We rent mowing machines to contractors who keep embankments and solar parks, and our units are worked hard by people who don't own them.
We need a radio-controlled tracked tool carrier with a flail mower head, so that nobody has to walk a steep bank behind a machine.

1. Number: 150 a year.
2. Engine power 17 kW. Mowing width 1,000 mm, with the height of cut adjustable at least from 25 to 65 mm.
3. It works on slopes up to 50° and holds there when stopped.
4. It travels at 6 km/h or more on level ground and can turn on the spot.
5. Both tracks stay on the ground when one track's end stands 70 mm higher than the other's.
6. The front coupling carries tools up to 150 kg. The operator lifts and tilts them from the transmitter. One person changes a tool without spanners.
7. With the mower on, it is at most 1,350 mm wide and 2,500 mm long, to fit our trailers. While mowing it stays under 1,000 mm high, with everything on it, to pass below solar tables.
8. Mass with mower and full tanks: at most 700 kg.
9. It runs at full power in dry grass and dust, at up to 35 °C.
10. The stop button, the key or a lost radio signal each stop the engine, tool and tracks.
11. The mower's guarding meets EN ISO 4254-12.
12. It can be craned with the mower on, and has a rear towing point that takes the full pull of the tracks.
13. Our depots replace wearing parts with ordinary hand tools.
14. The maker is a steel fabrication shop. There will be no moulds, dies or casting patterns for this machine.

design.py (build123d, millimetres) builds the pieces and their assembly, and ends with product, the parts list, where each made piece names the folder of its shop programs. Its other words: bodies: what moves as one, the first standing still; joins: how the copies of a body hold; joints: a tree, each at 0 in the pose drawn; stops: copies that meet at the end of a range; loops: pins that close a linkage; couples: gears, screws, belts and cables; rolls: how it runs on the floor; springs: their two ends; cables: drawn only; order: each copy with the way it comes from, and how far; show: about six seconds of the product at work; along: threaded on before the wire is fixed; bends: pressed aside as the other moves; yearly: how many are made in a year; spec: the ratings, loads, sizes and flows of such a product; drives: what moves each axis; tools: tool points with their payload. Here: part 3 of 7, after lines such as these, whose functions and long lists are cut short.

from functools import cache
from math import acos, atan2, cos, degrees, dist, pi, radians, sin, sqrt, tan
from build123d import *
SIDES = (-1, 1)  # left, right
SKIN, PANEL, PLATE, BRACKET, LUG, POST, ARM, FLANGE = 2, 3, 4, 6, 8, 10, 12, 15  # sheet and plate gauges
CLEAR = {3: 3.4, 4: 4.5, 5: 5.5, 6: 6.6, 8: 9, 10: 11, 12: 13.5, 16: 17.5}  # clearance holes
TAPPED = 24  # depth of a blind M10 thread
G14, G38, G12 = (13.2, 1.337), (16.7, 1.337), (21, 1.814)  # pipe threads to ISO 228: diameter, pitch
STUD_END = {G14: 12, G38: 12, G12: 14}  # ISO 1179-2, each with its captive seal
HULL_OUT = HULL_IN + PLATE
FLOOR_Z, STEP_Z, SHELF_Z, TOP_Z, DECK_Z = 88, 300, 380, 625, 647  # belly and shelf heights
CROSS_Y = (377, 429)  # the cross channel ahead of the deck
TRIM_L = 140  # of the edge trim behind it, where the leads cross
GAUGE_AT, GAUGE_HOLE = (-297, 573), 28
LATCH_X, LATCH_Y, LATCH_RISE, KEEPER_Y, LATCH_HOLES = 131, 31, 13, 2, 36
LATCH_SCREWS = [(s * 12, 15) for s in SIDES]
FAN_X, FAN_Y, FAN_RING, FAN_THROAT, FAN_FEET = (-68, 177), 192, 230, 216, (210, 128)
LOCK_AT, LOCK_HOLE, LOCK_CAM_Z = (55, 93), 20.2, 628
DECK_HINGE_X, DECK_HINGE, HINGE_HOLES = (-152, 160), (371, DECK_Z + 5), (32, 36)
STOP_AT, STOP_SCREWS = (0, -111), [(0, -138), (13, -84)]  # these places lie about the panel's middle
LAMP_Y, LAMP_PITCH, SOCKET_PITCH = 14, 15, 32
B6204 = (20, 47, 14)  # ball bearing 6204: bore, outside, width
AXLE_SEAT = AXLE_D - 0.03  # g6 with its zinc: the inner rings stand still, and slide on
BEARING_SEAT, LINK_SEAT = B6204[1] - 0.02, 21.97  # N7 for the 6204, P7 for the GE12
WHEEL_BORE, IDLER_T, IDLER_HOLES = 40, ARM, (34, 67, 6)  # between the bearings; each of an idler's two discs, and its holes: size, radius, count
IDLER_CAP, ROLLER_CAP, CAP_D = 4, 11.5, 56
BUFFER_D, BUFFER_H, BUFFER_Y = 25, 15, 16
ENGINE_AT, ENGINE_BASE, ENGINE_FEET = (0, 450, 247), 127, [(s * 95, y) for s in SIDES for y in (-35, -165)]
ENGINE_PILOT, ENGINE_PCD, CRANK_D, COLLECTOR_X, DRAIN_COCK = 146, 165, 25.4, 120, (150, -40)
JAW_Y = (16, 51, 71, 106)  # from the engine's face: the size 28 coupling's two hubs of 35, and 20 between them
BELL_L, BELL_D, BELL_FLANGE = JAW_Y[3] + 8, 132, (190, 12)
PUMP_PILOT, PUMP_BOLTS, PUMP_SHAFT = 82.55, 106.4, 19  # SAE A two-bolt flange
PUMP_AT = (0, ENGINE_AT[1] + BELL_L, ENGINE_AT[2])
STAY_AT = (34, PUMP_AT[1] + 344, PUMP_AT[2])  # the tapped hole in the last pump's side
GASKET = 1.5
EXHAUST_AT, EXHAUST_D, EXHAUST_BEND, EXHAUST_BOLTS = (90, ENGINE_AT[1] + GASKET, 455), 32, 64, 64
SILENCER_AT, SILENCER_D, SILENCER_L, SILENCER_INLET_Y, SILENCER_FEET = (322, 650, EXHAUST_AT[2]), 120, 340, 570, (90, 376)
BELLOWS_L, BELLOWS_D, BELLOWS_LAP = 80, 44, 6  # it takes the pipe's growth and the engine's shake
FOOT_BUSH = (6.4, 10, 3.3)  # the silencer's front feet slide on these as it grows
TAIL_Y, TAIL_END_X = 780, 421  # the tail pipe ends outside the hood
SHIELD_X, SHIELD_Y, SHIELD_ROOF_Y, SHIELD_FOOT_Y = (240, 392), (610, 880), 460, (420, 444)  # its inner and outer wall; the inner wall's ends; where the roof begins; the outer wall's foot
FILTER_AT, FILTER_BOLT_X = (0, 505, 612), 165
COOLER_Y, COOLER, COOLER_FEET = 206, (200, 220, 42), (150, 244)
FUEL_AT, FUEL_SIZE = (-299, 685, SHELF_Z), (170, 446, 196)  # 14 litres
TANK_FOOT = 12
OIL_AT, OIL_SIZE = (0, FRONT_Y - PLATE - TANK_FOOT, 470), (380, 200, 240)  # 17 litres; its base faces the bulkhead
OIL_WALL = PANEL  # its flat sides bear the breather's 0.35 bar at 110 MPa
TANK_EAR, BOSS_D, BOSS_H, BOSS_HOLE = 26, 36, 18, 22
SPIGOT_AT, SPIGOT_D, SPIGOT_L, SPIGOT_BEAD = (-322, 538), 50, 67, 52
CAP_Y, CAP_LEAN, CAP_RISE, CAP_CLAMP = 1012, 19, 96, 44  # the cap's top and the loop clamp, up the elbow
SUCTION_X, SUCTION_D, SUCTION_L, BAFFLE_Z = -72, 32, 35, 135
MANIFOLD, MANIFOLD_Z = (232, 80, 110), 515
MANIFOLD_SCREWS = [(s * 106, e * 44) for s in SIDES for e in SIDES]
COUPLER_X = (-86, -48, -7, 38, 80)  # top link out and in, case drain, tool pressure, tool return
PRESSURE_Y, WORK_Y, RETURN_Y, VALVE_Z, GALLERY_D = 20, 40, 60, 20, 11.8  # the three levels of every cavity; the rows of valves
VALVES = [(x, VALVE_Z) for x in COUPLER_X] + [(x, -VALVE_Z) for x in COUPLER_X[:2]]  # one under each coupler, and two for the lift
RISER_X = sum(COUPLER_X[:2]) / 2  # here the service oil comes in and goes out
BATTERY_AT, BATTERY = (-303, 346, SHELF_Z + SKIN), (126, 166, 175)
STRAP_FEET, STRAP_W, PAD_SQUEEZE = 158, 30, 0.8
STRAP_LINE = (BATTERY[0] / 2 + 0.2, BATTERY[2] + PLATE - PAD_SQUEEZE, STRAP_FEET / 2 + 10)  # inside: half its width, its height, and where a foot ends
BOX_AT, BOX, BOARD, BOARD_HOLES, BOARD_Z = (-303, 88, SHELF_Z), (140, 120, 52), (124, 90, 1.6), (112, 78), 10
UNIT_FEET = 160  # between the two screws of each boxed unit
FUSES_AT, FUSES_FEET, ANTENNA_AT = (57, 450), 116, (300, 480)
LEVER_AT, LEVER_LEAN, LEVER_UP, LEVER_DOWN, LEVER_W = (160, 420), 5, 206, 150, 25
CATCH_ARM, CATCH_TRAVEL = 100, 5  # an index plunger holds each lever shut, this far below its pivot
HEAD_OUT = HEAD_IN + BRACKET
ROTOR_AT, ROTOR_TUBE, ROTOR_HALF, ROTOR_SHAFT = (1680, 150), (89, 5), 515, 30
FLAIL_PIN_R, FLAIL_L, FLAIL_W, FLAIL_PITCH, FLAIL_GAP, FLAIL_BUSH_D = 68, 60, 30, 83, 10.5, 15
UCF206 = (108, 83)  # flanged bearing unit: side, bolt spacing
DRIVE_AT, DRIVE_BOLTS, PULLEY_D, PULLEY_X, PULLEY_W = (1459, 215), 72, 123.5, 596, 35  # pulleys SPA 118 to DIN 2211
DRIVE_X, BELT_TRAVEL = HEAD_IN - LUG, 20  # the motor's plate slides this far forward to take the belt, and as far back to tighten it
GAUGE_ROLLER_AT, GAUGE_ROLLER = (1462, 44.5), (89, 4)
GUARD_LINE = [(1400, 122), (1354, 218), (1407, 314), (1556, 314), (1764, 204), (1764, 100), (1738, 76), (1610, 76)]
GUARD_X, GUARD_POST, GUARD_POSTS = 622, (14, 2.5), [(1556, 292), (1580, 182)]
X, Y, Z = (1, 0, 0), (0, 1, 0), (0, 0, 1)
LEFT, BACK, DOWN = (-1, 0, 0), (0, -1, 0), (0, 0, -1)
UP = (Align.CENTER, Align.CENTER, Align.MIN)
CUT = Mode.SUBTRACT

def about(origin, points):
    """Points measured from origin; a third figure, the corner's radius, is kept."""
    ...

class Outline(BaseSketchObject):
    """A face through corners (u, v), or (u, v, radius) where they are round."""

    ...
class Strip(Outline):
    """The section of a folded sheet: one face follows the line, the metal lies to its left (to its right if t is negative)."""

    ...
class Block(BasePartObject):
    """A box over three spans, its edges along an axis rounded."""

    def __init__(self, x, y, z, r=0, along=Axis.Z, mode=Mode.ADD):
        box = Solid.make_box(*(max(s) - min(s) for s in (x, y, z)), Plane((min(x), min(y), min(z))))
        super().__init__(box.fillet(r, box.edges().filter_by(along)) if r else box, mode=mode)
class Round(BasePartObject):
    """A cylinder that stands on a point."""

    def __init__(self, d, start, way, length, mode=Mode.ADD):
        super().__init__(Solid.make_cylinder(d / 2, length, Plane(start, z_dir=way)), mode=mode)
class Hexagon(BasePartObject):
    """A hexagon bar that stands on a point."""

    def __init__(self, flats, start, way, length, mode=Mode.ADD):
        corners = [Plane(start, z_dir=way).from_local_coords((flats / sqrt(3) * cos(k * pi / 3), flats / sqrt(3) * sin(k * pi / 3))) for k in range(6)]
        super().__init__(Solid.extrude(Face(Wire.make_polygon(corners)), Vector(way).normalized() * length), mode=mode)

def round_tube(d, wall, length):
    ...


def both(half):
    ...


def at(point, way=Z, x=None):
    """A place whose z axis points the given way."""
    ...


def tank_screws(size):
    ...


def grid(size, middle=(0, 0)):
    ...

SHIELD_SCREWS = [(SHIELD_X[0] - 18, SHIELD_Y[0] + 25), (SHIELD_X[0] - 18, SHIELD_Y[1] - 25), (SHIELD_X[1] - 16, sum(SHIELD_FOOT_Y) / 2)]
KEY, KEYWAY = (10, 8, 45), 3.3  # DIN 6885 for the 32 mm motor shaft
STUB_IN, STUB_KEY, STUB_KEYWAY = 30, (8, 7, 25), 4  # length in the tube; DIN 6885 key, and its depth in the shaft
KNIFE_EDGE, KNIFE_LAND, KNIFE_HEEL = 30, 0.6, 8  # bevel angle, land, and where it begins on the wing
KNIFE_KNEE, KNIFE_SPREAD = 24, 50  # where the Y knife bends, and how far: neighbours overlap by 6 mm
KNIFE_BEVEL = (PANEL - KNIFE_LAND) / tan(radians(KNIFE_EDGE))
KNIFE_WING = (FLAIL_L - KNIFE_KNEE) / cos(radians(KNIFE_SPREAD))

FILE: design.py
def knife_edges(plane, length):
    """The metal that is ground off both long edges, so that a worn knife can be turned round. It lies on the plane and runs along x."""
    with BuildPart() as edges:
        with BuildSketch(Plane(plane.origin, x_dir=plane.y_dir, z_dir=plane.x_dir)):
            for s in SIDES:
                Outline((s * FLAIL_W / 2, KNIFE_LAND), (s * FLAIL_W / 2, PANEL), (s * (FLAIL_W / 2 - KNIFE_BEVEL), PANEL))
        extrude(amount=length)
    return edges.part


KNIFE_WING_PLANE = Plane((KNIFE_KNEE, 0, 0)).rotated((0, -KNIFE_SPREAD, 0))


@cache
def make_straight_knife():
    with BuildPart() as knife:
        with BuildSketch():
            Outline((-FLAIL_W / 2, -FLAIL_W / 2, FLAIL_W / 2), (FLAIL_L, -FLAIL_W / 2), (FLAIL_L, FLAIL_W / 2), (-FLAIL_W / 2, FLAIL_W / 2, FLAIL_W / 2))
            Circle((FLAIL_BUSH_D + 0.5) / 2, mode=CUT)
        extrude(amount=PANEL)
        add(knife_edges(Plane((KNIFE_KNEE, 0, 0)), FLAIL_L), mode=CUT)
    return knife.part


@cache
def make_y_knife():
    with BuildPart() as knife:
        with BuildSketch(Plane.XZ):
            Strip([(0, 0), (KNIFE_KNEE, 0), (FLAIL_L, KNIFE_WING * sin(radians(KNIFE_SPREAD)))], PANEL, r=2 * PANEL)
        extrude(amount=FLAIL_W / 2, both=True)
        Round(FLAIL_W, (0, 0, 0), Z, PANEL)
        Hole((FLAIL_BUSH_D + 0.5) / 2, PANEL)
        add(knife_edges(KNIFE_WING_PLANE.shift_origin(KNIFE_WING_PLANE.from_local_coords((KNIFE_HEEL, 0))), KNIFE_WING), mode=CUT)
    return knife.part


@cache
def make_flail_bush():
    """The bolt clamps it between the lugs, and three knives swing on it."""
    return round_tube(FLAIL_BUSH_D, (FLAIL_BUSH_D - 10.2) / 2, FLAIL_GAP)


GAUGE_HALF = HEAD_OUT - ROLLER_CAP - 1  # to the roller's end faces; it floats 1 mm each way, so that the screws clamp the axle and not the bearings
GAUGE_TUBE_L, GAUGE_AXLE_L = 2 * (GAUGE_HALF - 8), 2 * HEAD_OUT


@cache
def make_gauge_tube():
    return round_tube(*GAUGE_ROLLER, GAUGE_TUBE_L)


@cache
def make_gauge_end():
    plug, seat = GAUGE_ROLLER[0] / 2 - GAUGE_ROLLER[1] - 0.15, BEARING_SEAT / 2
    with BuildPart() as end:
        with BuildSketch(Plane.XZ):
            Outline((WHEEL_BORE / 2, -28), (plug - 1, -28), (plug, -27), (plug, -1), (plug - 1, 0), (seat + 0.5, 0), (seat, -0.5), (seat, -B6204[2]), (WHEEL_BORE / 2, -B6204[2]))
        revolve(axis=Axis.Z)
    return end.part


@cache
def make_gauge_axle():
    with BuildPart() as rod:
        Cylinder(AXLE_SEAT / 2, GAUGE_AXLE_L)
        for s in SIDES:
            Round(10, (0, 0, s * GAUGE_AXLE_L / 2), (0, 0, -s), TAPPED, CUT)
    return rod.part


GUARD_DEEP = GUARD_X - SKIN - HEAD_OUT


@cache
def make_guard_face():
    with BuildPart() as face:
        with BuildSketch(Plane.YZ):
            Outline(*[(*p, 2 * SKIN) for p in about(DRIVE_AT, GUARD_LINE)])
            with Locations(*about(DRIVE_AT, GUARD_POSTS)):
                Circle(CLEAR[8] / 2, mode=CUT)
        extrude(amount=-SKIN)
    return face.part


def guard_band(corners):
    """Half of the guard's wall, from the middle of one straight to the middle of another."""
    line = about(DRIVE_AT, corners)
    middle = lambda a, b: ((a[0] + b[0]) / 2, (a[1] + b[1]) / 2)
    with BuildPart() as band:
        with BuildSketch(Plane.YZ):
            Strip([middle(*line[:2]), *line[1:-1], middle(*line[-2:])], -SKIN)
        extrude(amount=GUARD_DEEP)
    return band.part


@cache
def make_guard_top():
    return guard_band(GUARD_LINE[:6])


@cache
def make_guard_bottom():
    return guard_band(GUARD_LINE[4:] + GUARD_LINE[:2])


@cache
def make_guard_post():
    with BuildPart() as post:
        Cylinder(GUARD_POST[0] / 2, GUARD_DEEP, align=UP)
        Hole(GUARD_POST[0] / 2 - GUARD_POST[1])
    return post.part


GROOVE_AT, GRUB_Z = 7.5, 35  # the middle of a pulley's groove; the grub screws of a bearing insert


def v_ribs(r, deep=10):
    """The section of two joined SPA belts whose backs lie at radius r, or of their deeper grooves."""
    foot = 6.4 - deep * tan(radians(17))
    return [p for middle in both(GROOVE_AT) for p in ((r, middle - 6.4), (r - deep, middle - foot), (r - deep, middle + foot), (r, middle + 6.4))]


@cache
def make_pulley(bore):
    with BuildPart() as pulley:
        with BuildSketch(Plane.XZ):
            Outline((bore / 2, -PULLEY_W / 2), (PULLEY_D / 2, -PULLEY_W / 2), *v_ribs(PULLEY_D / 2, 14), (PULLEY_D / 2, PULLEY_W / 2), (bore / 2, PULLEY_W / 2))
        revolve(axis=Axis.Z)
        Block((0, bore / 2 + KEYWAY), both(STUB_KEY[0] / 2), both(PULLEY_W / 2), mode=CUT)
        Round(6, (0, 0, GROOVE_AT), Y, PULLEY_D, CUT)  # for the set screw
    return pulley.part


BELT_SPAN = dist(ROTOR_AT, DRIVE_AT)


@cache
def make_belt():
    r = PULLEY_D / 2
    with BuildPart() as belt:
        with BuildSketch(Plane.YZ.offset(BELT_SPAN / 2)) as section:
            Outline((r + 3, -13.9), *v_ribs(r), (r + 3, 13.9))
        extrude(amount=-BELT_SPAN)
        revolve(section.sketch, Axis((BELT_SPAN / 2, 0, 0), DOWN), 180)
        add(belt.part.rotate(Axis.Z, 180))
    return belt.part


FLAIL_MOTOR_SHAFT, FLAIL_MOTOR_PORTS = 25, [(-26, 0), (26, 0), (0, 28)]


@cache
def make_flail_motor():
    """Gear motor with an outboard bearing, along z from its flange; its ports are in the end cover."""
    with BuildPart() as motor:
        Block(both(45), both(45), (-16, 0), 8)
        Block(both(42), both(44), (-104, -16), 20)
        Round(60, (0, 0, 0), Z, 42)
        with Locations(*FLAIL_MOTOR_PORTS):
            Hexagon(22, (0, 0, -104), DOWN, 22)
        with GridLocations(DRIVE_BOLTS, DRIVE_BOLTS, 2, 2):
            Round(8, (0, 0, 0), DOWN, 16, CUT)
        Round(FLAIL_MOTOR_SHAFT + 0.1, (0, 0, 0), Z, 42, CUT)
    return motor.part


@cache
def make_flail_motor_shaft():
    with BuildPart() as shaft:
        Round(FLAIL_MOTOR_SHAFT, (0, 0, 0.1), Z, PULLEY_X + PULLEY_W / 2 - DRIVE_X - 0.1)
        with BuildSketch(Plane.YZ.offset(FLAIL_MOTOR_SHAFT / 2 - STUB_KEYWAY)):
            with Locations((0, PULLEY_X - DRIVE_X)):
                SlotOverall(STUB_KEY[2], STUB_KEY[0], rotation=90)
        extrude(amount=5, mode=CUT)
    return shaft.part


@cache
def make_bearing_unit():
    """UCF206: the housing with the insert's outer ring."""
    with BuildPart() as unit:
        with BuildSketch():
            RectangleRounded(UCF206[0], UCF206[0], 12.5)
            with GridLocations(UCF206[1], UCF206[1], 2, 2):
                Circle(12 / 2, mode=CUT)
        extrude(amount=14)
        with Locations((0, 0, 14)):
            Cone(39.5, 37, 17, align=UP)
        Round(7, (0, 0, 23), Y, 46)  # grease nipple
        Hole(39.8 / 2)
        Round(44.1, (0, 0, 13), Z, 10, CUT)  # the ball race
        Round(62, (0, 0, 31), DOWN, 2, CUT)
        Round(63, (0, 0, 29), DOWN, 2, CUT)  # for an end cap
    return unit.part


@cache
def make_bearing_cap():
    """It covers the end of the rotor's shaft."""
    with BuildPart() as cap:
        Round(61.9, (0, 0, 27), Z, 20)
        fillet(cap.edges().sort_by(Axis.Z)[-1], 3)
        Round(62.9, (0, 0, 27), Z, 2)
        Round(58, (0, 0, 27), Z, 18, CUT)
    return cap.part


@cache
def make_bearing_insert():
    with BuildPart() as ring:
        Round(39.7, (0, 0, 2.1), Z, 38.1)
        Round(44, (0, 0, 13.05), Z, 9.9)
        Hole(ROTOR_SHAFT / 2)
        for way in (X, Y):
            Round(6, (0, 0, GRUB_Z), way, 20, CUT)
    return ring.part


# ---- Engine, pumps and exhaust ----
INTAKE_AT = Vector(0, ENGINE_AT[1] - 45, 490)
INTAKE_WAY, INTAKE_L, FILTER_OUTLET = (Vector(FILTER_AT) - INTAKE_AT).normalized(), 45, 80
ENGINE_PORTS = {"fuel": ((-60, -110, 235), LEFT), "plug": ((-60, -130, 270), LEFT), "speed": ((-60, -152, 250), LEFT), "starter": ((-150, -40, -20), Y), "earth": ((-95, 0, -80), Y),
                "charge": ((-104.7, -250, 104.7), (-1, 0, 1)), "sump": ((112, -150, -85), X), "oil": ((60, -130, 270), X)}  # on the engine: place, way out


@cache
def make_engine():
    """90 degree V-twin; the origin is the middle of its output face, the blower lies to the rear."""
    x, z = EXHAUST_AT[0], EXHAUST_AT[2] - ENGINE_AT[2]
    with BuildPart() as engine:
        Block(both(112), (-195, 0), (-112, 100), 30, Axis.Y)
        Block(both(125), (-190, -10), (-ENGINE_BASE, -100), 10)
        Round(296, (0, -195, 0), BACK, 115)
        Round(190, (0, -310, 0), BACK, 12)  # the blower's turning screen
        for s in SIDES:
            with Locations(Rot(0, s * 45, 0) * Pos(0, -108 + 8 * s, 0)):
                Round(96, (0, 0, 90), Z, 110)
                for k in range(7):
                    Block(both(62), both(60), (112 + 12 * k, 116 + 12 * k), 18)
                Block(both(56), both(56), (194, 216), 14)
                Block(both(38), both(46), (216, 246), 14)  # rocker cover
            Round(36, (s * COLLECTOR_X, -22, z), (0, -1, -0.9), 70)
        Round(38, (-COLLECTOR_X - 19, -22, z), X, 2 * COLLECTOR_X + 38)  # exhaust collector
        with BuildSketch(Plane.YZ.offset(x - 30)):
            Strip([(-48, z + 6), (-48, z + 28), (4, z + 28), (4, z - 10)], 1, r=16)  # and its heat guard
        extrude(amount=-COLLECTOR_X - x + 6)
        Block((x - 24, x + 24), (-14, 0), (z - 44, z + 44), 16, Axis.Y)
        Block(both(60), (-170, -45), (95, 300), 14, Axis.Y)  # intake, throttle body and engine controller
        Round(50, INTAKE_AT - Vector(ENGINE_AT) - INTAKE_WAY * 25, INTAKE_WAY, 25 + INTAKE_L)
        Round(80, (-150, -196, -20), Y, 156)  # starter
        Round(68, (110, -70, -30), X, 65)  # oil filter
        Round(20, (110, DRAIN_COCK[1], -108), X, DRAIN_COCK[0] - 100)
        Round(14, (*DRAIN_COCK, -108), DOWN, 40)  # drain cock
        Round(ENGINE_PILOT + 0.1, (0, 0, 0), BACK, 4, CUT)
        Round(35.1, (0, 0, 0), BACK, 60, CUT)
        Round(EXHAUST_D - 4, (x, 0, z), BACK, 20, CUT)
        for u, v in ENGINE_FEET:
            Round(10, (u, v, -ENGINE_BASE), Z, 26, CUT)
        for u, v in BELL_SCREWS:
            Round(10, (u, 0, v), BACK, 24, CUT)
        for s in SIDES:
            Round(8, (x, 0, z + s * EXHAUST_BOLTS / 2), BACK, 14, CUT)
    return engine.part


BELL_SCREWS = [(ENGINE_PCD / 2 * cos(radians(a)), ENGINE_PCD / 2 * sin(radians(a))) for a in range(45, 360, 90)]


@cache
def make_crankshaft():
    with BuildPart() as shaft:
        Round(35, (0, 0, JAW_Y[0]), DOWN, 59.9 + JAW_Y[0])
        Round(CRANK_D, (0, 0, JAW_Y[0]), Z, JAW_Y[1] - JAW_Y[0] - 2)
        Block((0, 15.5), both(3.17), (JAW_Y[0], JAW_Y[1] - 4))  # its 1/4 inch key
    return shaft.part


@cache
def make_jaw_coupling():
    with BuildPart() as coupling:
        Round(65, (0, 0, JAW_Y[0]), Z, JAW_Y[3] - JAW_Y[0])
        with Locations((0, 0, sum(JAW_Y[1:3]) / 2)), PolarLocations(32, 8):
            Box(4, 5, 20, mode=CUT)  # between the jaws
        Round(CRANK_D, (0, 0, JAW_Y[1]), DOWN, JAW_Y[1], CUT)
        Block((0, 15.7), both(3.17), (0, JAW_Y[1]), mode=CUT)
        Round(PUMP_SHAFT, (0, 0, JAW_Y[2]), Z, 40, CUT)
        Block((0, 11.8), both(2.38), (JAW_Y[2], JAW_Y[3]), mode=CUT)
    return coupling.part


@cache
def make_bell_housing():
    bore, body, (flange, t), pilot = PUMP_PILOT / 2 + 0.025, BELL_D / 2, (BELL_FLANGE[0] / 2, BELL_FLANGE[1]), ENGINE_PILOT / 2
    with BuildPart() as bell:
        with BuildSketch(Plane.XZ):
            Outline((bore, -3), (pilot - 0.5, -3), (pilot, -2.5), (pilot, 0), (flange, 0), (flange, t - 1), (flange - 1, t), (body, t, 3), (body, BELL_L - 1), (body - 1, BELL_L), (bore + 1, BELL_L), (bore, BELL_L - 1))
        revolve(axis=Axis.Z)
        with Locations(*BELL_SCREWS):
            Hole(CLEAR[10] / 2, t)
        for s in SIDES:
            Round(10, (s * PUMP_BOLTS / 2, 0, BELL_L), DOWN, TAPPED, CUT)
    return bell.part


PUMP_OUTLETS = {"left A": ((-62, 70, 32), LEFT, 20), "left B": ((-62, 70, -32), LEFT, 0), "right A": ((62, 186, 32), X, 0), "right B": ((62, 186, -32), X, 0),
                "tool": ((92, 285, 0), X, 0)}  # G 1/2: place, way out, and how far the elbow in it points below straight ahead
PUMP_PORTS = {"case drain": ((-62, 186, 32), LEFT), "service": ((-16, 378, 16), Y), "left brake": ((-16, 378, -14), Y), "right brake": ((16, 378, -14), Y),
              "left drain": ((-20, 215, -80), DOWN), "right drain": ((20, 215, -80), DOWN)}
PUMP_INLET = (SUCTION_X, 285, 30)
PUMP_COILS = [(45, 98), (95, 98), (163, 98), (213, 98), (342, 74)]  # y and top: left pump forward and reverse, right pump likewise, brake release
STAY_THREAD = (Vector(STAY_AT) - Vector(PUMP_AT), LEFT, 18)


@cache
def make_pump_stack():
    """Two swashplate pumps, the tool's gear pump, and the service and charge pumps with the brake valve, along +y from the SAE A flange."""
    with BuildPart() as pump:
        with BuildSketch(Plane.XZ):
            Ellipse(67, 52)
            with GridLocations(PUMP_BOLTS, 0, 2, 1):
                Circle(CLEAR[10] / 2, mode=CUT)
        extrude(amount=-14)
        Round(PUMP_PILOT, (0, 0, 0), BACK, 6)
        for y0, y1, half, high in ((14, 126, 41, 60), (126, 132, 36, 50), (132, 244, 41, 60), (244, 326, 41, 50), (326, 358, 34, 36)):
            Block(both(half), (y0, y1), both(high), 12, Axis.Y)
        for y, z in PUMP_COILS:
            Round(30, (0, y, z), DOWN, 43)
            Block((-26, 0), (y - 8, y + 8), (z - 20, z - 4), 2, Axis.X)  # its keyed plug
        for place, way, _ in PUMP_OUTLETS.values():
            Round(30, place, -Vector(way), abs(place[0]) - 30)
            Round(G12[0], place, -Vector(way), STUD_END[G12] + 3, CUT)
        Round(10, *STAY_THREAD, CUT)
        for place, way in PUMP_PORTS.values():
            Hexagon(17 if way == Y else 24, place, -Vector(way), 24)
        Round(42, (-40, PUMP_INLET[1], 0), LEFT, -SUCTION_X - 19)
        Round(SUCTION_D, PUMP_INLET, DOWN, 30)
        Round(25.1, (0, -6, 0), Y, 36, CUT)
    return pump.part


@cache
def make_pump_shaft():
    with BuildPart() as shaft:
        Round(25, (0, 0, JAW_Y[3] - BELL_L), Z, BELL_L - JAW_Y[3] + 29.9)
        Round(PUMP_SHAFT, (0, 0, JAW_Y[3] - BELL_L), DOWN, 32)
        Block((0, 11.6), both(2.38), (JAW_Y[3] - BELL_L, JAW_Y[3] - BELL_L - 30))
    return shaft.part


def exhaust_plate(bore, t):
    with BuildPart() as plate:
        with BuildSketch(Plane.XZ):
            SlotOverall(EXHAUST_BOLTS + 28, 48, rotation=90)
            Circle(bore / 2, mode=CUT)
            with GridLocations(0, EXHAUST_BOLTS, 1, 2):
                Circle(CLEAR[8] / 2, mode=CUT)
        extrude(amount=t)
    return plate.part


@cache
def make_exhaust_flange():
    return exhaust_plate(EXHAUST_D + 0.4, -BRACKET)


@cache
def make_exhaust_gasket():
    return exhaust_plate(EXHAUST_D + 1, GASKET)


BELLOWS_X = SILENCER_AT[0] - SILENCER_D / 2 - BELLOWS_LAP - BELLOWS_L
EXHAUST_RUN = (SILENCER_INLET_Y - EXHAUST_AT[1] - EXHAUST_BEND, BELLOWS_X + BELLOWS_LAP - EXHAUST_AT[0] - EXHAUST_BEND)


@cache
def make_exhaust_pipe():
    with BuildPart() as pipe:
        with BuildLine() as path:
            first = Line((0, 0), (0, EXHAUST_RUN[0]))
            bend = JernArc(first @ 1, first % 1, EXHAUST_BEND, -90)
            Line(bend @ 1, bend @ 1 + Vector(EXHAUST_RUN[1], 0))
        with BuildSketch(Plane.XZ):
            Circle(EXHAUST_D / 2)
            Circle(EXHAUST_D / 2 - SKIN, mode=CUT)
        sweep(path=path.line)
    return pipe.part


@cache
def make_exhaust_bellows():
    """Along z: a socket for the pipe, ten folds, and an end that goes into the silencer."""
    with BuildPart() as bellows:
        Round(EXHAUST_D + 3, (0, 0, 0), Z, 64)
        Round(EXHAUST_D, (0, 0, 0), Z, BELLOWS_L)
        for k in range(10):
            Round(BELLOWS_D, (0, 0, 9 + 5.6 * k), Z, 3)
        Hole(EXHAUST_D / 2 - SKIN)
        Round(EXHAUST_D + 0.1, (0, 0, 0), Z, BELLOWS_LAP, CUT)
    return bellows.part


@cache
def make_silencer():
    r, low, inlet = SILENCER_D / 2, SHELF_Z - SILENCER_AT[2], SILENCER_INLET_Y - SILENCER_AT[1]
    with BuildPart() as can:
        Round(SILENCER_D, (0, -SILENCER_L / 2, 0), Y, SILENCER_L)
        fillet(can.edges().filter_by(GeomType.CIRCLE), 8)
        Round(EXHAUST_D + 4, (0, inlet, 0), LEFT, r + 14)
        Round(EXHAUST_D, (0, TAIL_Y - SILENCER_AT[1], 0), X, TAIL_END_X - SILENCER_AT[0])
        for s in SIDES:
            Block(both(58), (s * 130, s * 202), (low, low + 3), 6)
            Block(both(30), (s * 140, s * 143), (low, -r + 12))
        with BuildSketch(Plane.XY.offset(low)):
            with Locations(*grid(SILENCER_FEET)[::2]):
                Circle(CLEAR[6] / 2)
            with Locations(*grid(SILENCER_FEET)[1::2]):
                SlotCenterToCenter(7, FOOT_BUSH[1] + 0.5, rotation=90)
        extrude(amount=3, mode=CUT)
        Round(EXHAUST_D + 0.1, (-r, inlet, 0), LEFT, 20, CUT)
        Round(EXHAUST_D - 3, (r - 10, TAIL_Y - SILENCER_AT[1], 0), X, r, CUT)
    return can.part


@cache
def make_heat_shield():
    """A tunnel over the silencer: it screens the hood and the oil tank, and clippings slide off its roof."""
    (x0, x1), (y0, y1), eaves, rear = SHIELD_X, SHIELD_Y, 126, SHIELD_FOOT_Y[0]
    with BuildPart() as shield:
        with BuildSketch(Plane.XZ.offset(-rear)):
            Strip([(HULL_OUT + 4, 0), (x0, 0), (x0, eaves), ((x0 + x1) / 2, 172), (x1, eaves), (x1, SKIN), (x1 - 28, SKIN)], SKIN)
        extrude(amount=rear - y1)
        with BuildSketch(Plane.XZ.offset(-rear)):
            Outline((HULL_OUT, 0), (x0 + 10, 0), (x0 + 10, eaves), (x0 + 10 - 46, eaves + (x1 - x0) / 2))  # beside the bellows
        extrude(amount=rear - y0, mode=CUT)
        Block((HULL_OUT, x1 + SKIN), (rear, SHIELD_ROOF_Y), (eaves - 10, 200), mode=CUT)
        Block((x1 - 30, x1 + SKIN), (SHIELD_FOOT_Y[1], y1), (0, 40), mode=CUT)  # over the hood's screws
        Block((x1, x1 + SKIN), (TAIL_Y - 22, TAIL_Y + 22), (0, SILENCER_AT[2] - SHELF_Z + 22), 15, Axis.X, CUT)
        with Locations(*SHIELD_SCREWS):
            Hole(CLEAR[6] / 2, SKIN)
    return shield.part


@cache
def make_air_filter():
    back = CROSS_Y[1] - FILTER_AT[1]
    with BuildPart() as canister:
        Round(134, (0, 0, -45), Z, 90)
        Round(140, (0, 0, 45), Z, 17)  # the cover, on hand catches; the element lifts out
        Round(50, (0, 0, 0), -INTAKE_WAY, FILTER_OUTLET)
        Round(50, (0, 36, 10), LEFT, 100)  # inlet
        Block(both(FILTER_BOLT_X + 12), (back, back + 4), both(13))
        for s in SIDES:
            Block((s * 20, s * 44), (back, -40), both(13))
            Round(CLEAR[6], (s * FILTER_BOLT_X, back, 0), Y, 4, CUT)
    return canister.part


COOLER_PORTS = [(-60, -70), (-20, -70)]


@cache
def make_cooler():
    w, l, h = COOLER
    with BuildPart() as cooler:
        Block(both(w / 2), both(l / 2), (0, h), 6)
        with Locations((0, 12, h)), GridLocations(14, 0, 13, 1):
            Box(7, l - 90, 2 * h, mode=CUT)  # air ways between the oil tubes
        for u, v in grid(COOLER_FEET):
            Block((u - 12, u + 12), (v - 13, v + 13), (0, 3), 4)
            Round(CLEAR[6], (u, v, 0), Z, 3, CUT)
        with Locations(*COOLER_PORTS):
            Hexagon(24, (0, 0, 0), DOWN, 16)
    return cooler.part


# ---- Tanks and valves ----
def tank_tray(size, sides, t):
    """The base with its two ears, and the sides that are folded up from it."""
    w, l, h = size
    with BuildPart() as tray:
        with BuildSketch(Plane.XZ):
            Strip([(-w / 2, h + t + 1), (-w / 2, 0), (w / 2, 0), (w / 2, h + t + 1)][:2 + sides], t)
        extrude(amount=l / 2 + t + 2, both=True)
        Block(both(w / 2 - 12), both(l / 2 + TANK_EAR + 2), (0, t), 8)
        with Locations(*tank_screws(size)):
            Hole(CLEAR[8] / 2, t)
    return tray.part


def tank_lid(size, ends, t):
    """The top and the ends that are folded down from it, welded between the tank's sides."""
    w, l, h = size
    with BuildPart() as lid:
        with BuildSketch(Plane.YZ):
            Strip([(l / 2, t), (l / 2, h), (-l / 2, h), (-l / 2, t)][:2 + ends], t)
        extrude(amount=w / 2 - t, both=True)
        fillet(lid.edges().filter_by(Axis.Y).group_by(Axis.Z)[0], t)
    return lid.part


FUEL_OUTLET = ((FUEL_SIZE[0] / 2, -52, 44), X)  # on the tank: place, way out
FUEL_GAUGE = ((GAUGE_AT[0] - FUEL_AT[0], GAUGE_AT[1] - FUEL_AT[1], FUEL_SIZE[2]), Z)
FUEL_SPIGOT = ((SPIGOT_AT[0] - FUEL_AT[0], FUEL_SIZE[1] / 2, SPIGOT_AT[1] - SHELF_Z), Y)

OIL_PORTS = [*(((x, -OIL_SIZE[1] / 2, z), BACK) for x, z in ((-140, 188), (-135, 36), (140, 89))),  # the pumps' case drain, the service return, the drain plug
             ((-128, 25, OIL_SIZE[2]), Z), ((110, OIL_SIZE[1] / 2, 170), Y)]  # tool return, filler
OIL_OUTLET = ((SUCTION_X, -OIL_SIZE[1] / 2, OIL_AT[1] - PUMP_AT[1] - PUMP_INLET[1]), BACK)  # straight above the pumps' inlet


@cache
def make_fuel_tray():
    return tank_tray(FUEL_SIZE, 1, SKIN)


@cache
def make_fuel_wall():
    w, l, h = FUEL_SIZE
    with BuildPart() as wall:
        Block((w / 2 - SKIN, w / 2), both(l / 2 + 4), (SKIN, h + 3))
        with Locations(at(*FUEL_OUTLET)):
            Hole(BOSS_HOLE / 2, SKIN)
    return wall.part


@cache
def make_fuel_lid():
    with BuildPart() as lid:
        add(tank_lid(FUEL_SIZE, 2, SKIN))
        with Locations(at(*FUEL_GAUGE)):
            Hole(BOSS_HOLE / 2, SKIN)
        with Locations(at(*FUEL_SPIGOT)):
            Hole((SPIGOT_D - 6) / 2, SKIN)
    return lid.part


@cache
def make_oil_tray():
    return tank_tray(OIL_SIZE, 2, OIL_WALL)


@cache
def make_oil_lid():
    with BuildPart() as lid:
        add(tank_lid(OIL_SIZE, 1, OIL_WALL))
        with Locations(*[at(*port) for port in OIL_PORTS[3:]]):
            Hole(BOSS_HOLE / 2, OIL_WALL)
    return lid.part


@cache
def make_oil_floor():
    (w, l, h), t = OIL_SIZE, OIL_WALL
    with BuildPart() as floor:
        with BuildSketch(Plane.XZ.offset(l / 2)):
            Outline((t - w / 2, t, t), (w / 2 - t, t, t), (w / 2 - t, h - t), (t - w / 2, h - t))
        extrude(amount=-t)
        with Locations(*[at(*port) for port in OIL_PORTS[:3]]):
            Hole(BOSS_HOLE / 2, t)
        with Locations(at(*OIL_OUTLET)):
            Hole(SUCTION_D / 2 - SKIN, t)
    return floor.part


@cache
def make_oil_baffle():
    """The returning oil has to go round its right end, and loses its air on the way to the outlet."""
    left, low = OIL_WALL - OIL_SIZE[0] / 2, OIL_WALL - OIL_SIZE[1] / 2
    with BuildPart() as baffle:
        with BuildSketch():
            Outline((left, low + 8), (left + 8, low), (120, low), (120, 70, 10), (left, 70))
        extrude(amount=SKIN)
    return baffle.part


@cache
def make_suction_stub():
    return round_tube(SUCTION_D, SKIN, SUCTION_L)


def tapped_boss(d, high, thread):
    with BuildPart() as boss:
        Cylinder(d / 2, high, align=UP)
        chamfer(boss.edges().sort_by(Axis.Z)[-1], 1)
        Hole(thread / 2)
    return boss.part


@cache
def make_tank_boss():
    return tapped_boss(BOSS_D, BOSS_H, G12[0])  # G 1/2


@cache
def make_tank_foot():
    return tapped_boss(18, TANK_FOOT, 8)


@cache
def make_filler_spigot():
    """The hose clip sits behind its bead."""
    bore, r, bead = SPIGOT_D / 2 - SKIN, SPIGOT_D / 2, SPIGOT_BEAD / 2
    with BuildPart() as spigot:
        with BuildSketch(Plane.XZ):
            Outline((bore, 0), (r, 0), (r, SPIGOT_L - 8), (bead, SPIGOT_L - 7), (bead, SPIGOT_L - 4), (r - 0.5, SPIGOT_L), (bore, SPIGOT_L))
        revolve(axis=Axis.Z)
    return spigot.part


ELBOW_R, ELBOW_D, CAP_H = 35, 58, 24


@cache
def make_filler_elbow():
    """It comes along +y and turns up to +z."""
    with BuildPart() as elbow:
        with BuildLine(Plane.YZ) as path:
            FilletPolyline((-66, 0), (0, 0), (0, CAP_RISE - CAP_H), radius=ELBOW_R)
        with BuildSketch(Plane.XZ.offset(66)):
            Circle(ELBOW_D / 2)
            Circle(SPIGOT_D / 2, mode=CUT)
        sweep(path=path.line)
    return elbow.part


@cache
def make_filler_cap():
    with BuildPart() as cap:
        Round(64, (0, 0, 0), Z, CAP_H)
        fillet(cap.edges().sort_by(Axis.Z)[-1], 3)
        with PolarLocations(33, 24):
            Round(4.5, (0, 0, 4), Z, CAP_H, CUT)
        Round(SPIGOT_D, (0, 0, 0), DOWN, 20)
    return cap.part


@cache
def make_hose_clip():
    with BuildPart() as clip:
        Round(ELBOW_D + 1.6, (0, 0, 0), Z, 9)
        Block(both(10), (ELBOW_D / 2, ELBOW_D / 2 + 9), (0, 9))
        Hole(ELBOW_D / 2)
    return clip.part


COUPLER_THREADS = (G14, G14, G38, G12, G12)
CAVITY, CAVITY_STEPS = (22, 1.5), ((20.5, 27), (19, 47), (17.5, 68))  # a three-way cartridge's thread; bore and depth at its return, work and pressure level
CAVITY_CONES = [(0, 23.8, CAVITY[0], 15), *((deep, bore, land, 20) for (bore, deep), (land, _) in zip(CAVITY_STEPS, CAVITY_STEPS[1:]))]  # depth, diameters, angle: the O-ring's seat to ISO 6149, and a lead-in to each land
CAVITY_THREAD = (3.5, 12)  # from and to, on the cartridge
COIL_L, REGULATOR_L = 36, 62
PORT_DRILL = {G14: GALLERY_D, G38: 15.25, G12: 19}
PLUG_PORTS = [((-MANIFOLD[0] / 2, y, s * VALVE_Z), LEFT) for s in SIDES for y in (PRESSURE_Y, RETURN_Y)]  # on the valve block: place, way out
TOOL_PORTS = [((MANIFOLD[0] / 2, y, VALVE_Z), X) for y in (PRESSURE_Y, RETURN_Y)]
SERVICE_PORTS = [((x, y, -MANIFOLD[2] / 2), DOWN) for x, y in ((COUPLER_X[0], WORK_Y), (COUPLER_X[1], WORK_Y), (RISER_X, PRESSURE_Y), (RISER_X, RETURN_Y))]  # lift out and in, pressure, return


def manifold_holes():
    """Mouth, way in, drill, its depth, thread (diameter, pitch) and thread depth of every hole in the valve block."""
    w, d, h = MANIFOLD
    holes = [((x, d, z), BACK, CLEAR[8], d, None, 0) for x, z in MANIFOLD_SCREWS]
    holes += [((x, d, z), BACK, bore, deep, None if k else CAVITY, CAVITY_THREAD[1] + 2.5) for x, z in VALVES for k, (bore, deep) in enumerate(CAVITY_STEPS)]
    ports = [((x, WORK_Y, h / 2), Z, thread, GALLERY_D, h / 2 - VALVE_Z) for x, thread in zip(COUPLER_X, COUPLER_THREADS)]
    ports += [(place, out, G14, GALLERY_D, w / 2 + COUPLER_X[2 if place[2] > 0 else 1]) for place, out in PLUG_PORTS]
    ports += [(place, out, G12, GALLERY_D, w / 2 - COUPLER_X[3]) for place, out in TOOL_PORTS]
    ports += [(place, out, G14, *((8, h / 2 + VALVE_Z) if place[0] == RISER_X else (GALLERY_D, h / 2 - VALVE_Z))) for place, out in SERVICE_PORTS]
    for mouth, out, thread, drill, deep in ports:
        way, tapped = tuple(-v for v in out), STUD_END[thread] + 3
        if drill == PORT_DRILL[thread]:
            holes += [(mouth, way, drill, deep, thread, tapped)]
        else:
            holes += [(mouth, way, PORT_DRILL[thread], tapped + 5, thread, tapped), (mouth, way, drill, deep, None, 0)]
    return holes


@cache
def make_manifold():
    w, d, h = MANIFOLD
    with BuildPart() as block:
        Block(both(w / 2), (0, d), both(h / 2))
        for mouth, way, drill, deep, thread, tapped in manifold_holes():
            Round(drill, mouth, way, deep, CUT)
            if thread:
                Round(thread[0], mouth, way, tapped, CUT)
        for deep, wide, narrow, angle in CAVITY_CONES:
            with Locations(*[at((x, d - deep, z), BACK) for x, z in VALVES]):
                Cone(wide / 2, narrow / 2, (wide - narrow) / 2 / tan(radians(angle)), align=UP, mode=CUT)
    return block.part


@cache
def make_cartridge_valve(ways, coils):
    """A land seals behind each step of the cavity. A two-way valve has only the last, so oil passes its neck from the work level to the return."""
    top = 8 + COIL_L * coils
    with BuildPart() as valve:
        Round(13, (0, 0, 0), DOWN, CAVITY_STEPS[1][1] + 3)
        for (_, step), (bore, _) in list(zip(CAVITY_STEPS, CAVITY_STEPS[1:]))[3 - ways:]:
            Round(bore - 0.05, (0, 0, -step - 2.3), DOWN, 4.4)
        Round(CAVITY[0], (0, 0, 0), DOWN, CAVITY_THREAD[1])
        Round(CAVITY[0] + 0.9, (0, 0, 0), DOWN, 1.6)  # the O-ring under its head
        Hexagon(27, (0, 0, 0), Z, 8)
        Round(36, (0, 0, 8), Z, top - 8)
        Round(14, (0, 0, top), Z, 6)
        Block((0, 28), both(8), (top - 22, top - 4), 2, Axis.X)  # its keyed plug
    return valve.part


@cache
def make_fitting(thread, kind):
    """A ported unit that screws in along -z."""
    d, bore = thread[0], round(thread[0] - 8)
    with BuildPart() as fitting:
        Round(d, (0, 0, 0), DOWN, STUD_END[thread])
        Hexagon(d + 6, (0, 0, 0), Z, 8)
        if kind == "cock":
            Round(22, (0, 0, 8), Z, 24)
            Round(9, (0, 0, 20), X, 28)
            Block(both(3), (-8, 30), (32, 42), 2)  # its lever
            Round(6, (0, 0, 23), DOWN, 23 + STUD_END[thread], CUT)
            Round(6, (0, 0, 20), X, 28, CUT)
        elif kind == "regulator":
            Hexagon(d + 6, (0, 0, 8), Z, REGULATOR_L - 20)
            Round(d - 1, (0, 0, 0), Z, REGULATOR_L)
            Hole(bore / 2)
        elif kind == "elbow":
            Block(both(11), both(11), (8, 32), 4)
            Round(20, (0, 0, 20), X, 28)
            Round(bore, (0, 0, 27), DOWN, 27 + STUD_END[thread], CUT)
            Round(bore, (0, 0, 20), X, 28, CUT)
        elif kind == "filter":
            Round(62, (0, 0, 8), Z, 76)
            Round(20, (0, 0, 84), Z, 10)
            Hole(bore / 2)
        elif kind == "cap":
            Round(44, (0, 0, 8), Z, 16)
        elif kind == "nipple":
            Round(d - 1, (0, 0, 8), Z, 12)
            Hole(bore / 2)
    return fitting.part


SOCKET_H = 62
COUPLER_SIZES = {G14: (21, 50), G38: (26, 62), G12: (31, 74)}  # sleeve, and how far the hose end stands above it


@cache
def make_coupler_socket(thread):
    d = COUPLER_SIZES[thread][0]
    with BuildPart() as socket:
        Round(thread[0], (0, 0, 0), DOWN, STUD_END[thread])
        Hexagon(d - 2, (0, 0, 0), Z, 22)
        Round(d - 4, (0, 0, 22), Z, SOCKET_H - 22)
        Round(d, (0, 0, 30), Z, SOCKET_H - 34)
        Round(d - 10, (0, 0, SOCKET_H), DOWN, 18, CUT)
        Round(d - 9, (0, 0, SOCKET_H - 8), DOWN, 3, CUT)  # behind the locking balls
        Hole((d - 16) / 2)
    return socket.part


@cache
def make_coupler_plug(thread):
    d, high = COUPLER_SIZES[thread]
    with BuildPart() as plug:
        Round(d - 10.1, (0, 0, 0), DOWN, 17)
        Round(d - 9.2, (0, 0, -8.1), DOWN, 2.8)
        Hexagon(d - 4, (0, 0, 0), Z, 0.2 * high)
        Round(d - 11, (0, 0, 0), Z, high)
        Hexagon(d - 5, (0, 0, 0.28 * high), Z, 0.22 * high)
        Round(d - 5, (0, 0, high), DOWN, 0.44 * high)  # the crimped ferrule
        Hole((d - 16) / 2)
    return plug.part


# ---- Fans, latches and lock ----
FAN_H, FAN_MOTOR = 34, (112, 18, 49)  # ring height; motor diameter, underside, top
FAN_SPOKES, FAN_RIBS, FAN_CLIPS = 14, 16, (21, 159, 201, 339)  # in the guard; on the motor's cover; degrees of the rib pairs that take clip-on feet


@cache
def make_fan_guard():
    r, (d, low, top) = FAN_RING / 2, FAN_MOTOR
    dome = lambda radius: FAN_H + 7 * (1 - ((radius - d / 2) / (r - d / 2)) ** 2)
    with BuildPart() as guard:
        with BuildSketch():
            Circle(r + 3)
            for u, v in grid(FAN_FEET):
                with Locations(Pos(0.95 * u, 0.95 * v) * Rot(0, 0, degrees(atan2(v, u)))):
                    SlotOverall(30, 18)
            with GridLocations(*FAN_FEET, 2, 2):
                Circle(CLEAR[6] / 2, mode=CUT)
            Circle(r - 5, mode=CUT)
        extrude(amount=4)
        with BuildSketch(Plane.XZ):
            Outline((r - 5, 4), (r, 4), (r - 1, FAN_H), (r - 4, FAN_H))
            for radius in range(66, 108, 8):
                with Locations((radius, dome(radius) - 2.5)):
                    Rectangle(2, 4)
        revolve(axis=Axis.Z)
        with BuildSketch(Plane.XZ) as section:
            Outline((d / 2 - 2, 30), (r - 2, 26), (r - 2, FAN_H + 1), (95, dome(95) + 1), (75, dome(75) + 1), (d / 2 - 2, dome(d / 2) + 1))
        spoke = extrude(section.sketch, amount=1.3, both=True, mode=Mode.PRIVATE)
        with PolarLocations(0, FAN_SPOKES, 90):
            add(spoke)
        with Locations(*[Rot(0, 0, turn) * Pos(0, s * 6) for turn in FAN_CLIPS for s in SIDES]):
            Block((r - 3, r + 7), both(1.2), (0, FAN_H))
        Round(d, (0, 0, low), Z, top - low - 4)
        with BuildSketch(Plane.XY.offset(top - 5)):
            Circle(d / 2 + 2)
            with PolarLocations(d / 2 - 2, 4):
                RectangleRounded(22, 30, 9)
        extrude(amount=5)
        with PolarLocations(0, FAN_RIBS):
            Block((15, 42), both(0.6), (top, top + 0.6))
        Round(34, (0, 0, top), Z, 3)
        with PolarLocations(d / 2 - 1, 4):
            Round(7, (0, 0, top), Z, 1.5)  # the motor's screws
        Round(8.1, (0, 0, low), Z, 15, CUT)
    return guard.part


@cache
def make_impeller():
    with BuildPart() as impeller:
        Round(96, (0, 0, 2), Z, FAN_MOTOR[1] - 3)
        Round(8, (0, 0, 2), Z, FAN_MOTOR[1] + 12.9)
        with PolarLocations(0, 7), Locations(Pos(0, 0, 10) * Rot(20, 0, 0)):
            Block((42, 104), both(20), both(1), 8)
    return impeller.part


@cache
def make_fan_plug():
    with BuildPart() as plug:
        Round(15, (-20, 0, 9), X, 40)
        Round(18, (-7, 0, 9), X, 14)
        Block(both(7), (0, 20), (0, 1.5))
        Round(CLEAR[4], (0, 15, 0), Z, 2, CUT)
    return plug.part


@cache
def make_hinge_half(fixed):
    """Along x; the fixed leaf has the two outer knuckles and the friction pin."""
    s, low = 1 if fixed else -1, DECK_Z - DECK_HINGE[1]
    with BuildPart() as half:
        Block(both(24), (s * 6, s * 25), (low, low + 3), 3)
        for x0, x1 in ((-24, -12.1), (12.1, 24)) if fixed else ((-12, 12),):
            Round(10, (x0, 0, 0), X, x1 - x0)
            Block((x0, x1), (s * 2, s * 10), (low, low + 3))
        Round(5 if fixed else 5.05, (-24, 0, 0), X, 48, Mode.ADD if fixed else CUT)
        for e in SIDES:
            Round(CLEAR[4], (e * HINGE_HOLES[0] / 2, s * HINGE_HOLES[1] / 2, low), Z, 3, CUT)
    return half.part


LOCK_LOW = LOCK_CAM_Z + 2 - DECK_Z


@cache
def make_lock_housing():
    with BuildPart() as housing:
        Round(28, (0, 0, 0), Z, 4)
        chamfer(housing.edges().sort_by(Axis.Z)[-1], 1.5)
        Round(20, (0, 0, 0), DOWN, -LOCK_LOW - 0.1)
        Hole(12.1 / 2)
        Round(16.1, (0, 0, 4), DOWN, 8, CUT)
    return housing.part


@cache
def make_lock_insert():
    with BuildPart() as insert:
        Round(16, (0, 0, -3.9), Z, 2)
        Round(12, (0, 0, -3.9), DOWN, -LOCK_LOW - 3.9)
        with BuildSketch(Plane.XY.offset(-2)):
            RegularPolygon(5.5, 3, rotation=-90)
        extrude(amount=5.5)
        Block(both(4), both(4), (LOCK_LOW - 3.8, LOCK_LOW))
        Round(6, (0, 0, LOCK_LOW - 3.8), Z, 11, CUT)
    return insert.part


@cache
def make_lock_cam():
    with BuildPart() as cam:
        Block(both(9), (-42, 9), (LOCK_LOW - 4, LOCK_LOW), 7)
        Block(both(4.05), both(4.05), (LOCK_LOW - 4, LOCK_LOW), mode=CUT)
    return cam.part


@cache
def make_latch_bracket():
    with BuildPart() as bracket:
        Block(both(17), (-6, 21), (0, 1.5), 3)
        for s in SIDES:
            Block((s * 10.2, s * 12.2), (-6, 8), (0, LATCH_RISE + 7), 3, Axis.X)
            Hexagon(8, (s * 12.2, 0, LATCH_RISE), (s, 0, 0), 4)
        Round(5, (-19, 0, LATCH_RISE), X, 38)
        with Locations(*LATCH_SCREWS):
            Hole(CLEAR[4] / 2, 2)
    return bracket.part


@cache
def make_latch_handle():
    catch = KEEPER_Y - LATCH_Y - 1
    with BuildPart() as handle:
        Round(14, (-10, 0, 0), X, 20)
        Round(10, (0, 0, 0), BACK, 58)
        Round(17, (0, catch, 0), BACK, 9)
        with BuildSketch(Plane.XY):
            with Locations((0, -60)):
                Ellipse(21, 6)
        extrude(amount=5, both=True)
        Round(5, (-10, 0, 0), X, 20, CUT)
    return handle.part


@cache
def make_latch_keeper():
    with BuildPart() as keeper:
        Block(both(LATCH_HOLES / 2 + 5), both(7), (0, 1.5), 3)
        Block(both(5), (-1, 3), (0, LATCH_RISE - 5))  # the handle's stem lies on it
        for s in SIDES:
            Block((s * 5, s * 12), (-1, 3), (0, LATCH_RISE + 9))
            Block((s * 4.2, s * 6), (-1, 3), (LATCH_RISE + 4, LATCH_RISE + 9))
            Round(CLEAR[4], (s * LATCH_HOLES / 2, 0, 0), Z, 2, CUT)
    return keeper.part


@cache
def make_lever_knob():
    with BuildPart() as knob:
        Round(50, (0, 0, 8), Z, 24)
        fillet(knob.edges().filter_by(GeomType.CIRCLE), 6)
        Round(32, (0, 0, 0), Z, 9)
        Round(20, (0, 0, 32), DOWN, 4, CUT)
        with PolarLocations(27, 10):
            Round(7, (0, 0, 8), Z, 24, CUT)
        Block(both(LEVER_W / 2), both(LUG / 2), (0, 18), mode=CUT)
        for s in SIDES:
            Round(3.8, (s * (LEVER_W / 2 + 1.1), -LUG / 2, 9), Y, LUG)
    return knob.part


PLUNGER_THREAD = 17


@cache
def make_plunger_body():
    with BuildPart() as body:
        Round(10, (0, 0, 0), DOWN, PLUNGER_THREAD)
        Hexagon(13, (0, 0, 0), Z, 6)
        Hole(5.06 / 2)
    return body.part


@cache
def make_plunger_pin():
    with BuildPart() as pin:
        with BuildSketch(Plane.XZ):
            tip = -PLUNGER_THREAD - CATCH_TRAVEL
            Outline((0, tip), (2.1, tip), (2.5, tip + 0.4), (2.5, 6.3), (6.5, 6.3), (6.5, 13, 4), (10.5, 18, 2), (10.5, 26.3, 4), (0, 26.3))
        revolve(axis=Axis.Z)
    return pin.part


@cache
def make_edge_trim():
    with BuildPart() as trim:
        Block(both(TRIM_L / 2), both(PLATE / 2 + 2), (-9, 3), 1.5, Axis.X)
        Block(both(TRIM_L / 2), both(PLATE / 2), (-9, 0), mode=CUT)
    return trim.part


CLIP_TAB = 1.6


def clip_eye(d):
    """The middle of a P-clip's eye, from its screw hole."""
    return (d / 2 + 10, 0, d / 2 + 2.5)


@cache
def make_p_clip(d):
    x, _, z = clip_eye(d)
    with BuildPart() as clip:
        Block((-6, x), both(6), (0, CLIP_TAB))
        Hole(CLEAR[5] / 2)
        Round(d + 4.8, (x, -6, z), Y, 12)
        Round(d, (x, -6, z), Y, 12, CUT)
    return clip.part


@cache
def make_buffer():
    with BuildPart() as buffer:
        Round(BUFFER_D, (0, 0, 0), DOWN, BUFFER_H)
        Round(6, (0, 0, 0), Z, 14)
    return buffer.part


# ---- Electrics ----
STOP_BODY = (42, 70, 48)
STOP_TRAVEL = 8


@cache
def make_stop_switch():
    with BuildPart() as switch:
        Block(both(STOP_BODY[0] / 2), both(STOP_BODY[1] / 2), (-STOP_BODY[2], 0), 5)
        for s in SIDES:
            Round(8, (0, s * 18, -STOP_BODY[2]), DOWN, 12)  # M8 terminals
        for u, v in about(STOP_AT, STOP_SCREWS):
            Round(5, (u, v, 0), DOWN, 12, CUT)
        Round(12.1, (0, 0, 0), DOWN, 20 + STOP_TRAVEL, CUT)
    return switch.part


@cache
def make_stop_knob():
    with BuildPart() as knob:
        with BuildSketch(Plane.XZ):
            Outline((0, -22), (6, -22), (6, 13), (13, 13), (23, 27, 5), (23, 42, 6), (13, 43.5), (13, 45), (0, 45))
        revolve(axis=Axis.Z)
        with PolarLocations(27.5, 10):
            Round(11, (0, 0, 20), Z, 26, CUT)
        with PolarLocations(8, 2):
            Round(5, (0, 0, 45), Z, 1)  # the rivets of its cap
    return knob.part


@cache
def make_panel_unit(d, kind):
    """A switch or lamp with a threaded neck; the panel's face is z = 0."""
    with BuildPart() as unit:
        Round(d, (0, 0, 0), DOWN, 28)
        if kind == "key":
            Round(24, (0, 0, 0), Z, 4)
            Block(both(1), both(4), (4, 14))
            Block(both(3.5), both(11), (12, 36), 3, Axis.X)
        elif kind == "button":
            Block(both(10), both(10), (0, 9), 1.5)
        else:
            Round(10.5, (0, 0, 0), Z, 2)
            Round(6, (0, 0, 2), Z, 2)
    return unit.part


@cache
def make_hour_meter():
    with BuildPart() as meter:
        Block(both(26), both(15), (0, 4), 2)
        Block(both(17), (-9, 1), (3, 4), mode=CUT)
        Round(6, (0, 8, 4), DOWN, 1, CUT)
        Block(both(22.6), both(11.1), (-30, 0))
        with BuildSketch(Plane.XZ):
            Outline((-23.2, -SKIN), (-22.6, -8), (22.6, -8), (23.2, -SKIN))
        extrude(amount=4, both=True)
    return meter.part


@cache
def make_blanking_plug():
    with BuildPart() as plug:
        Block(both(8), both(8), (0, 2), 1.5)
        Round(12, (0, 0, 0), DOWN, SKIN)
        with Locations((0, 0, -SKIN)):
            Cone(5.5, 6.5, 4, align=(Align.CENTER, Align.CENTER, Align.MAX))
        Round(9.6, (0, 0, 0), DOWN, SKIN + 4, CUT)
    return plug.part


@cache
def make_service_socket():
    with BuildPart() as socket:
        Block(both(SOCKET_PITCH / 2 + 5), both(SOCKET_PITCH / 2 + 5), (-8, 0), 4)
        Round(24, (0, 0, 0), DOWN, 26)
        Round(19, (0, 0, 0), DOWN, 8, CUT)
        with GridLocations(SOCKET_PITCH, SOCKET_PITCH, 2, 2):
            Hole(4 / 2, 8)
    return socket.part


BATTERY_POSTS = [(35, s * 62) for s in SIDES]  # plus, minus


@cache
def make_battery():
    w, l, h = BATTERY
    with BuildPart() as battery:
        Block(both(w / 2), both(l / 2), (0, h), 5)
        fillet(battery.edges().filter_by(Plane.XY), 3)
        with Locations(*BATTERY_POSTS):
            Round(14, (0, 0, h), Z, 6)
    return battery.part


@cache
def make_battery_strap():
    x, top, foot = STRAP_LINE
    with BuildPart() as strap:
        with BuildSketch(Plane.XZ):
            Strip([(-foot, 0), (-x, 0), (-x, top), (x, top), (x, 0), (foot, 0)], SKIN)
        extrude(amount=STRAP_W / 2, both=True)
        with GridLocations(STRAP_FEET, 0, 2, 1):
            Hole(CLEAR[6] / 2, SKIN)
    return strap.part


@cache
def make_battery_pad():
    with BuildPart() as pad:
        Block(both(BATTERY[0] / 2 - 8), both(STRAP_W / 2), (0, PLATE))
    return pad.part


@cache
def make_battery_tray():
    y = BATTERY[1] / 2 + 0.2 + SKIN
    with BuildPart() as tray:
        with BuildSketch(Plane.YZ):
            Strip([(-y, 28), (-y, 0), (y, 0), (y, 28)], SKIN)
        extrude(amount=50, both=True)
        Block(both(STRAP_LINE[2]), both(STRAP_W / 2), (0, SKIN), 4)
        with GridLocations(STRAP_FEET, 0, 2, 1):
            Hole(CLEAR[6] / 2, SKIN)
    return tray.part


def unit_ears():
    with BuildPart() as ears:
        Block(both(UNIT_FEET / 2 + 9), both(14), (0, 4), 5)
        with GridLocations(UNIT_FEET, 0, 2, 1):
            Hole(CLEAR[6] / 2, 4)
    return ears.part


CONTROLLER_PLUGS = [(-45, 0), (-15, 0), (15, 0), (45, 0)]


@cache
def make_controller():
    with BuildPart() as controller:
        add(unit_ears())
        Block(both(66), both(45), (0, 36), 8)
        with Locations(*CONTROLLER_PLUGS):
            Block(both(11), both(17), (36, 52), 3)
    return controller.part


@cache
def make_receiver():
    with BuildPart() as receiver:
        add(unit_ears())
        Block(both(62), both(42), (0, 44), 8)
        Round(20, (-35, 0, 44), Z, 12)
        Round(10, (0, 20, 44), Z, 12)  # for the antenna's lead
    return receiver.part


@cache
def make_antenna():
    """Its neck goes through the front panel along -z; the whip stands along x, outside the steel."""
    with BuildPart() as antenna:
        Round(12, (0, 0, 0), DOWN, 10)
        Hexagon(17, (0, 0, 0), Z, 5)
        Round(14, (0, 0, 0), Z, 42)
        Round(10, (0, 0, 34), X, 105)
    return antenna.part


FUSE_LEADS = [(x, -26, 14) for x in (36, 12, -12, -36)]  # board feed in and out, charge lead out and in


@cache
def make_fuse_holder():
    with BuildPart() as holder:
        Block(both(FUSES_FEET / 2 + 8), both(10), (0, 4), 4)
        Block(both(50), both(FUSE_LEADS[0][1]), (0, 28), 4)
        with GridLocations(FUSES_FEET, 0, 2, 1):
            Hole(CLEAR[6] / 2, 4)
    return holder.part


SCAVENGE_PORTS = {"in": ((-66, -20, 60), LEFT), "out": ((-66, 20, 110), LEFT), "plug": ((0, -72, 90), Z)}


@cache
def make_scavenge_unit():
    with BuildPart() as unit:
        add(unit_ears())
        Round(110, (0, 0, 0), Z, 130)
        Round(48, (0, -72, 10), Z, 80)
        for place, way in list(SCAVENGE_PORTS.values())[:2]:
            Hexagon(17, place, X, 22)
    return unit.part


BOX_SCREWS = (BOX[0] - 14, BOX[1] - 14)
GLANDS = [(x, y) for y in (-34, 34) for x in (-39, -13, 13, 39)]


@cache
def make_relay_box():
    w, l, h = BOX
    with BuildPart() as box:
        add(unit_ears())
        Block(both(w / 2), both(l / 2), (0, h), 6)
        Block(both(w / 2 - 3), both(l / 2 - 3), (3, h), 3, mode=CUT)
        for places, d, high, thread in ((BOARD_HOLES, 8, BOARD_Z, 3), (BOX_SCREWS, 11, h, 4)):
            with GridLocations(*places, 2, 2):
                Round(d, (0, 0, 0), Z, high)
                Round(thread, (0, 0, high), DOWN, 4 * thread - 5, CUT)
    return box.part


@cache
def make_relay_box_lid():
    with BuildPart() as lid:
        Block(both(BOX[0] / 2), both(BOX[1] / 2), (0, 3), 6)
        with Locations(*GLANDS):
            Hexagon(17, (0, 0, 3), Z, 14)
            Hole(8.4 / 2, 20)
        with GridLocations(*BOX_SCREWS, 2, 2):
            Hole(CLEAR[4] / 2, 3)
    return lid.part


@cache
def make_relay_board():
    with BuildPart() as board:
        with BuildSketch():
            RectangleRounded(*BOARD[:2], 3)
            with GridLocations(*BOARD_HOLES, 2, 2):
                Circle(3.2 / 2, mode=CUT)
        extrude(amount=BOARD[2])
    return board.part


# ---- Transmitter ----
RADIO, RADIO_FOOT, RADIO_STEP = (214, 92), (144, 60), 56  # plan of the top and of the battery well; z where they meet
RADIO_BAND, RADIO_GRIP = (78, 104), (94, 146, 165)  # z of the yellow band; x and z of the grips
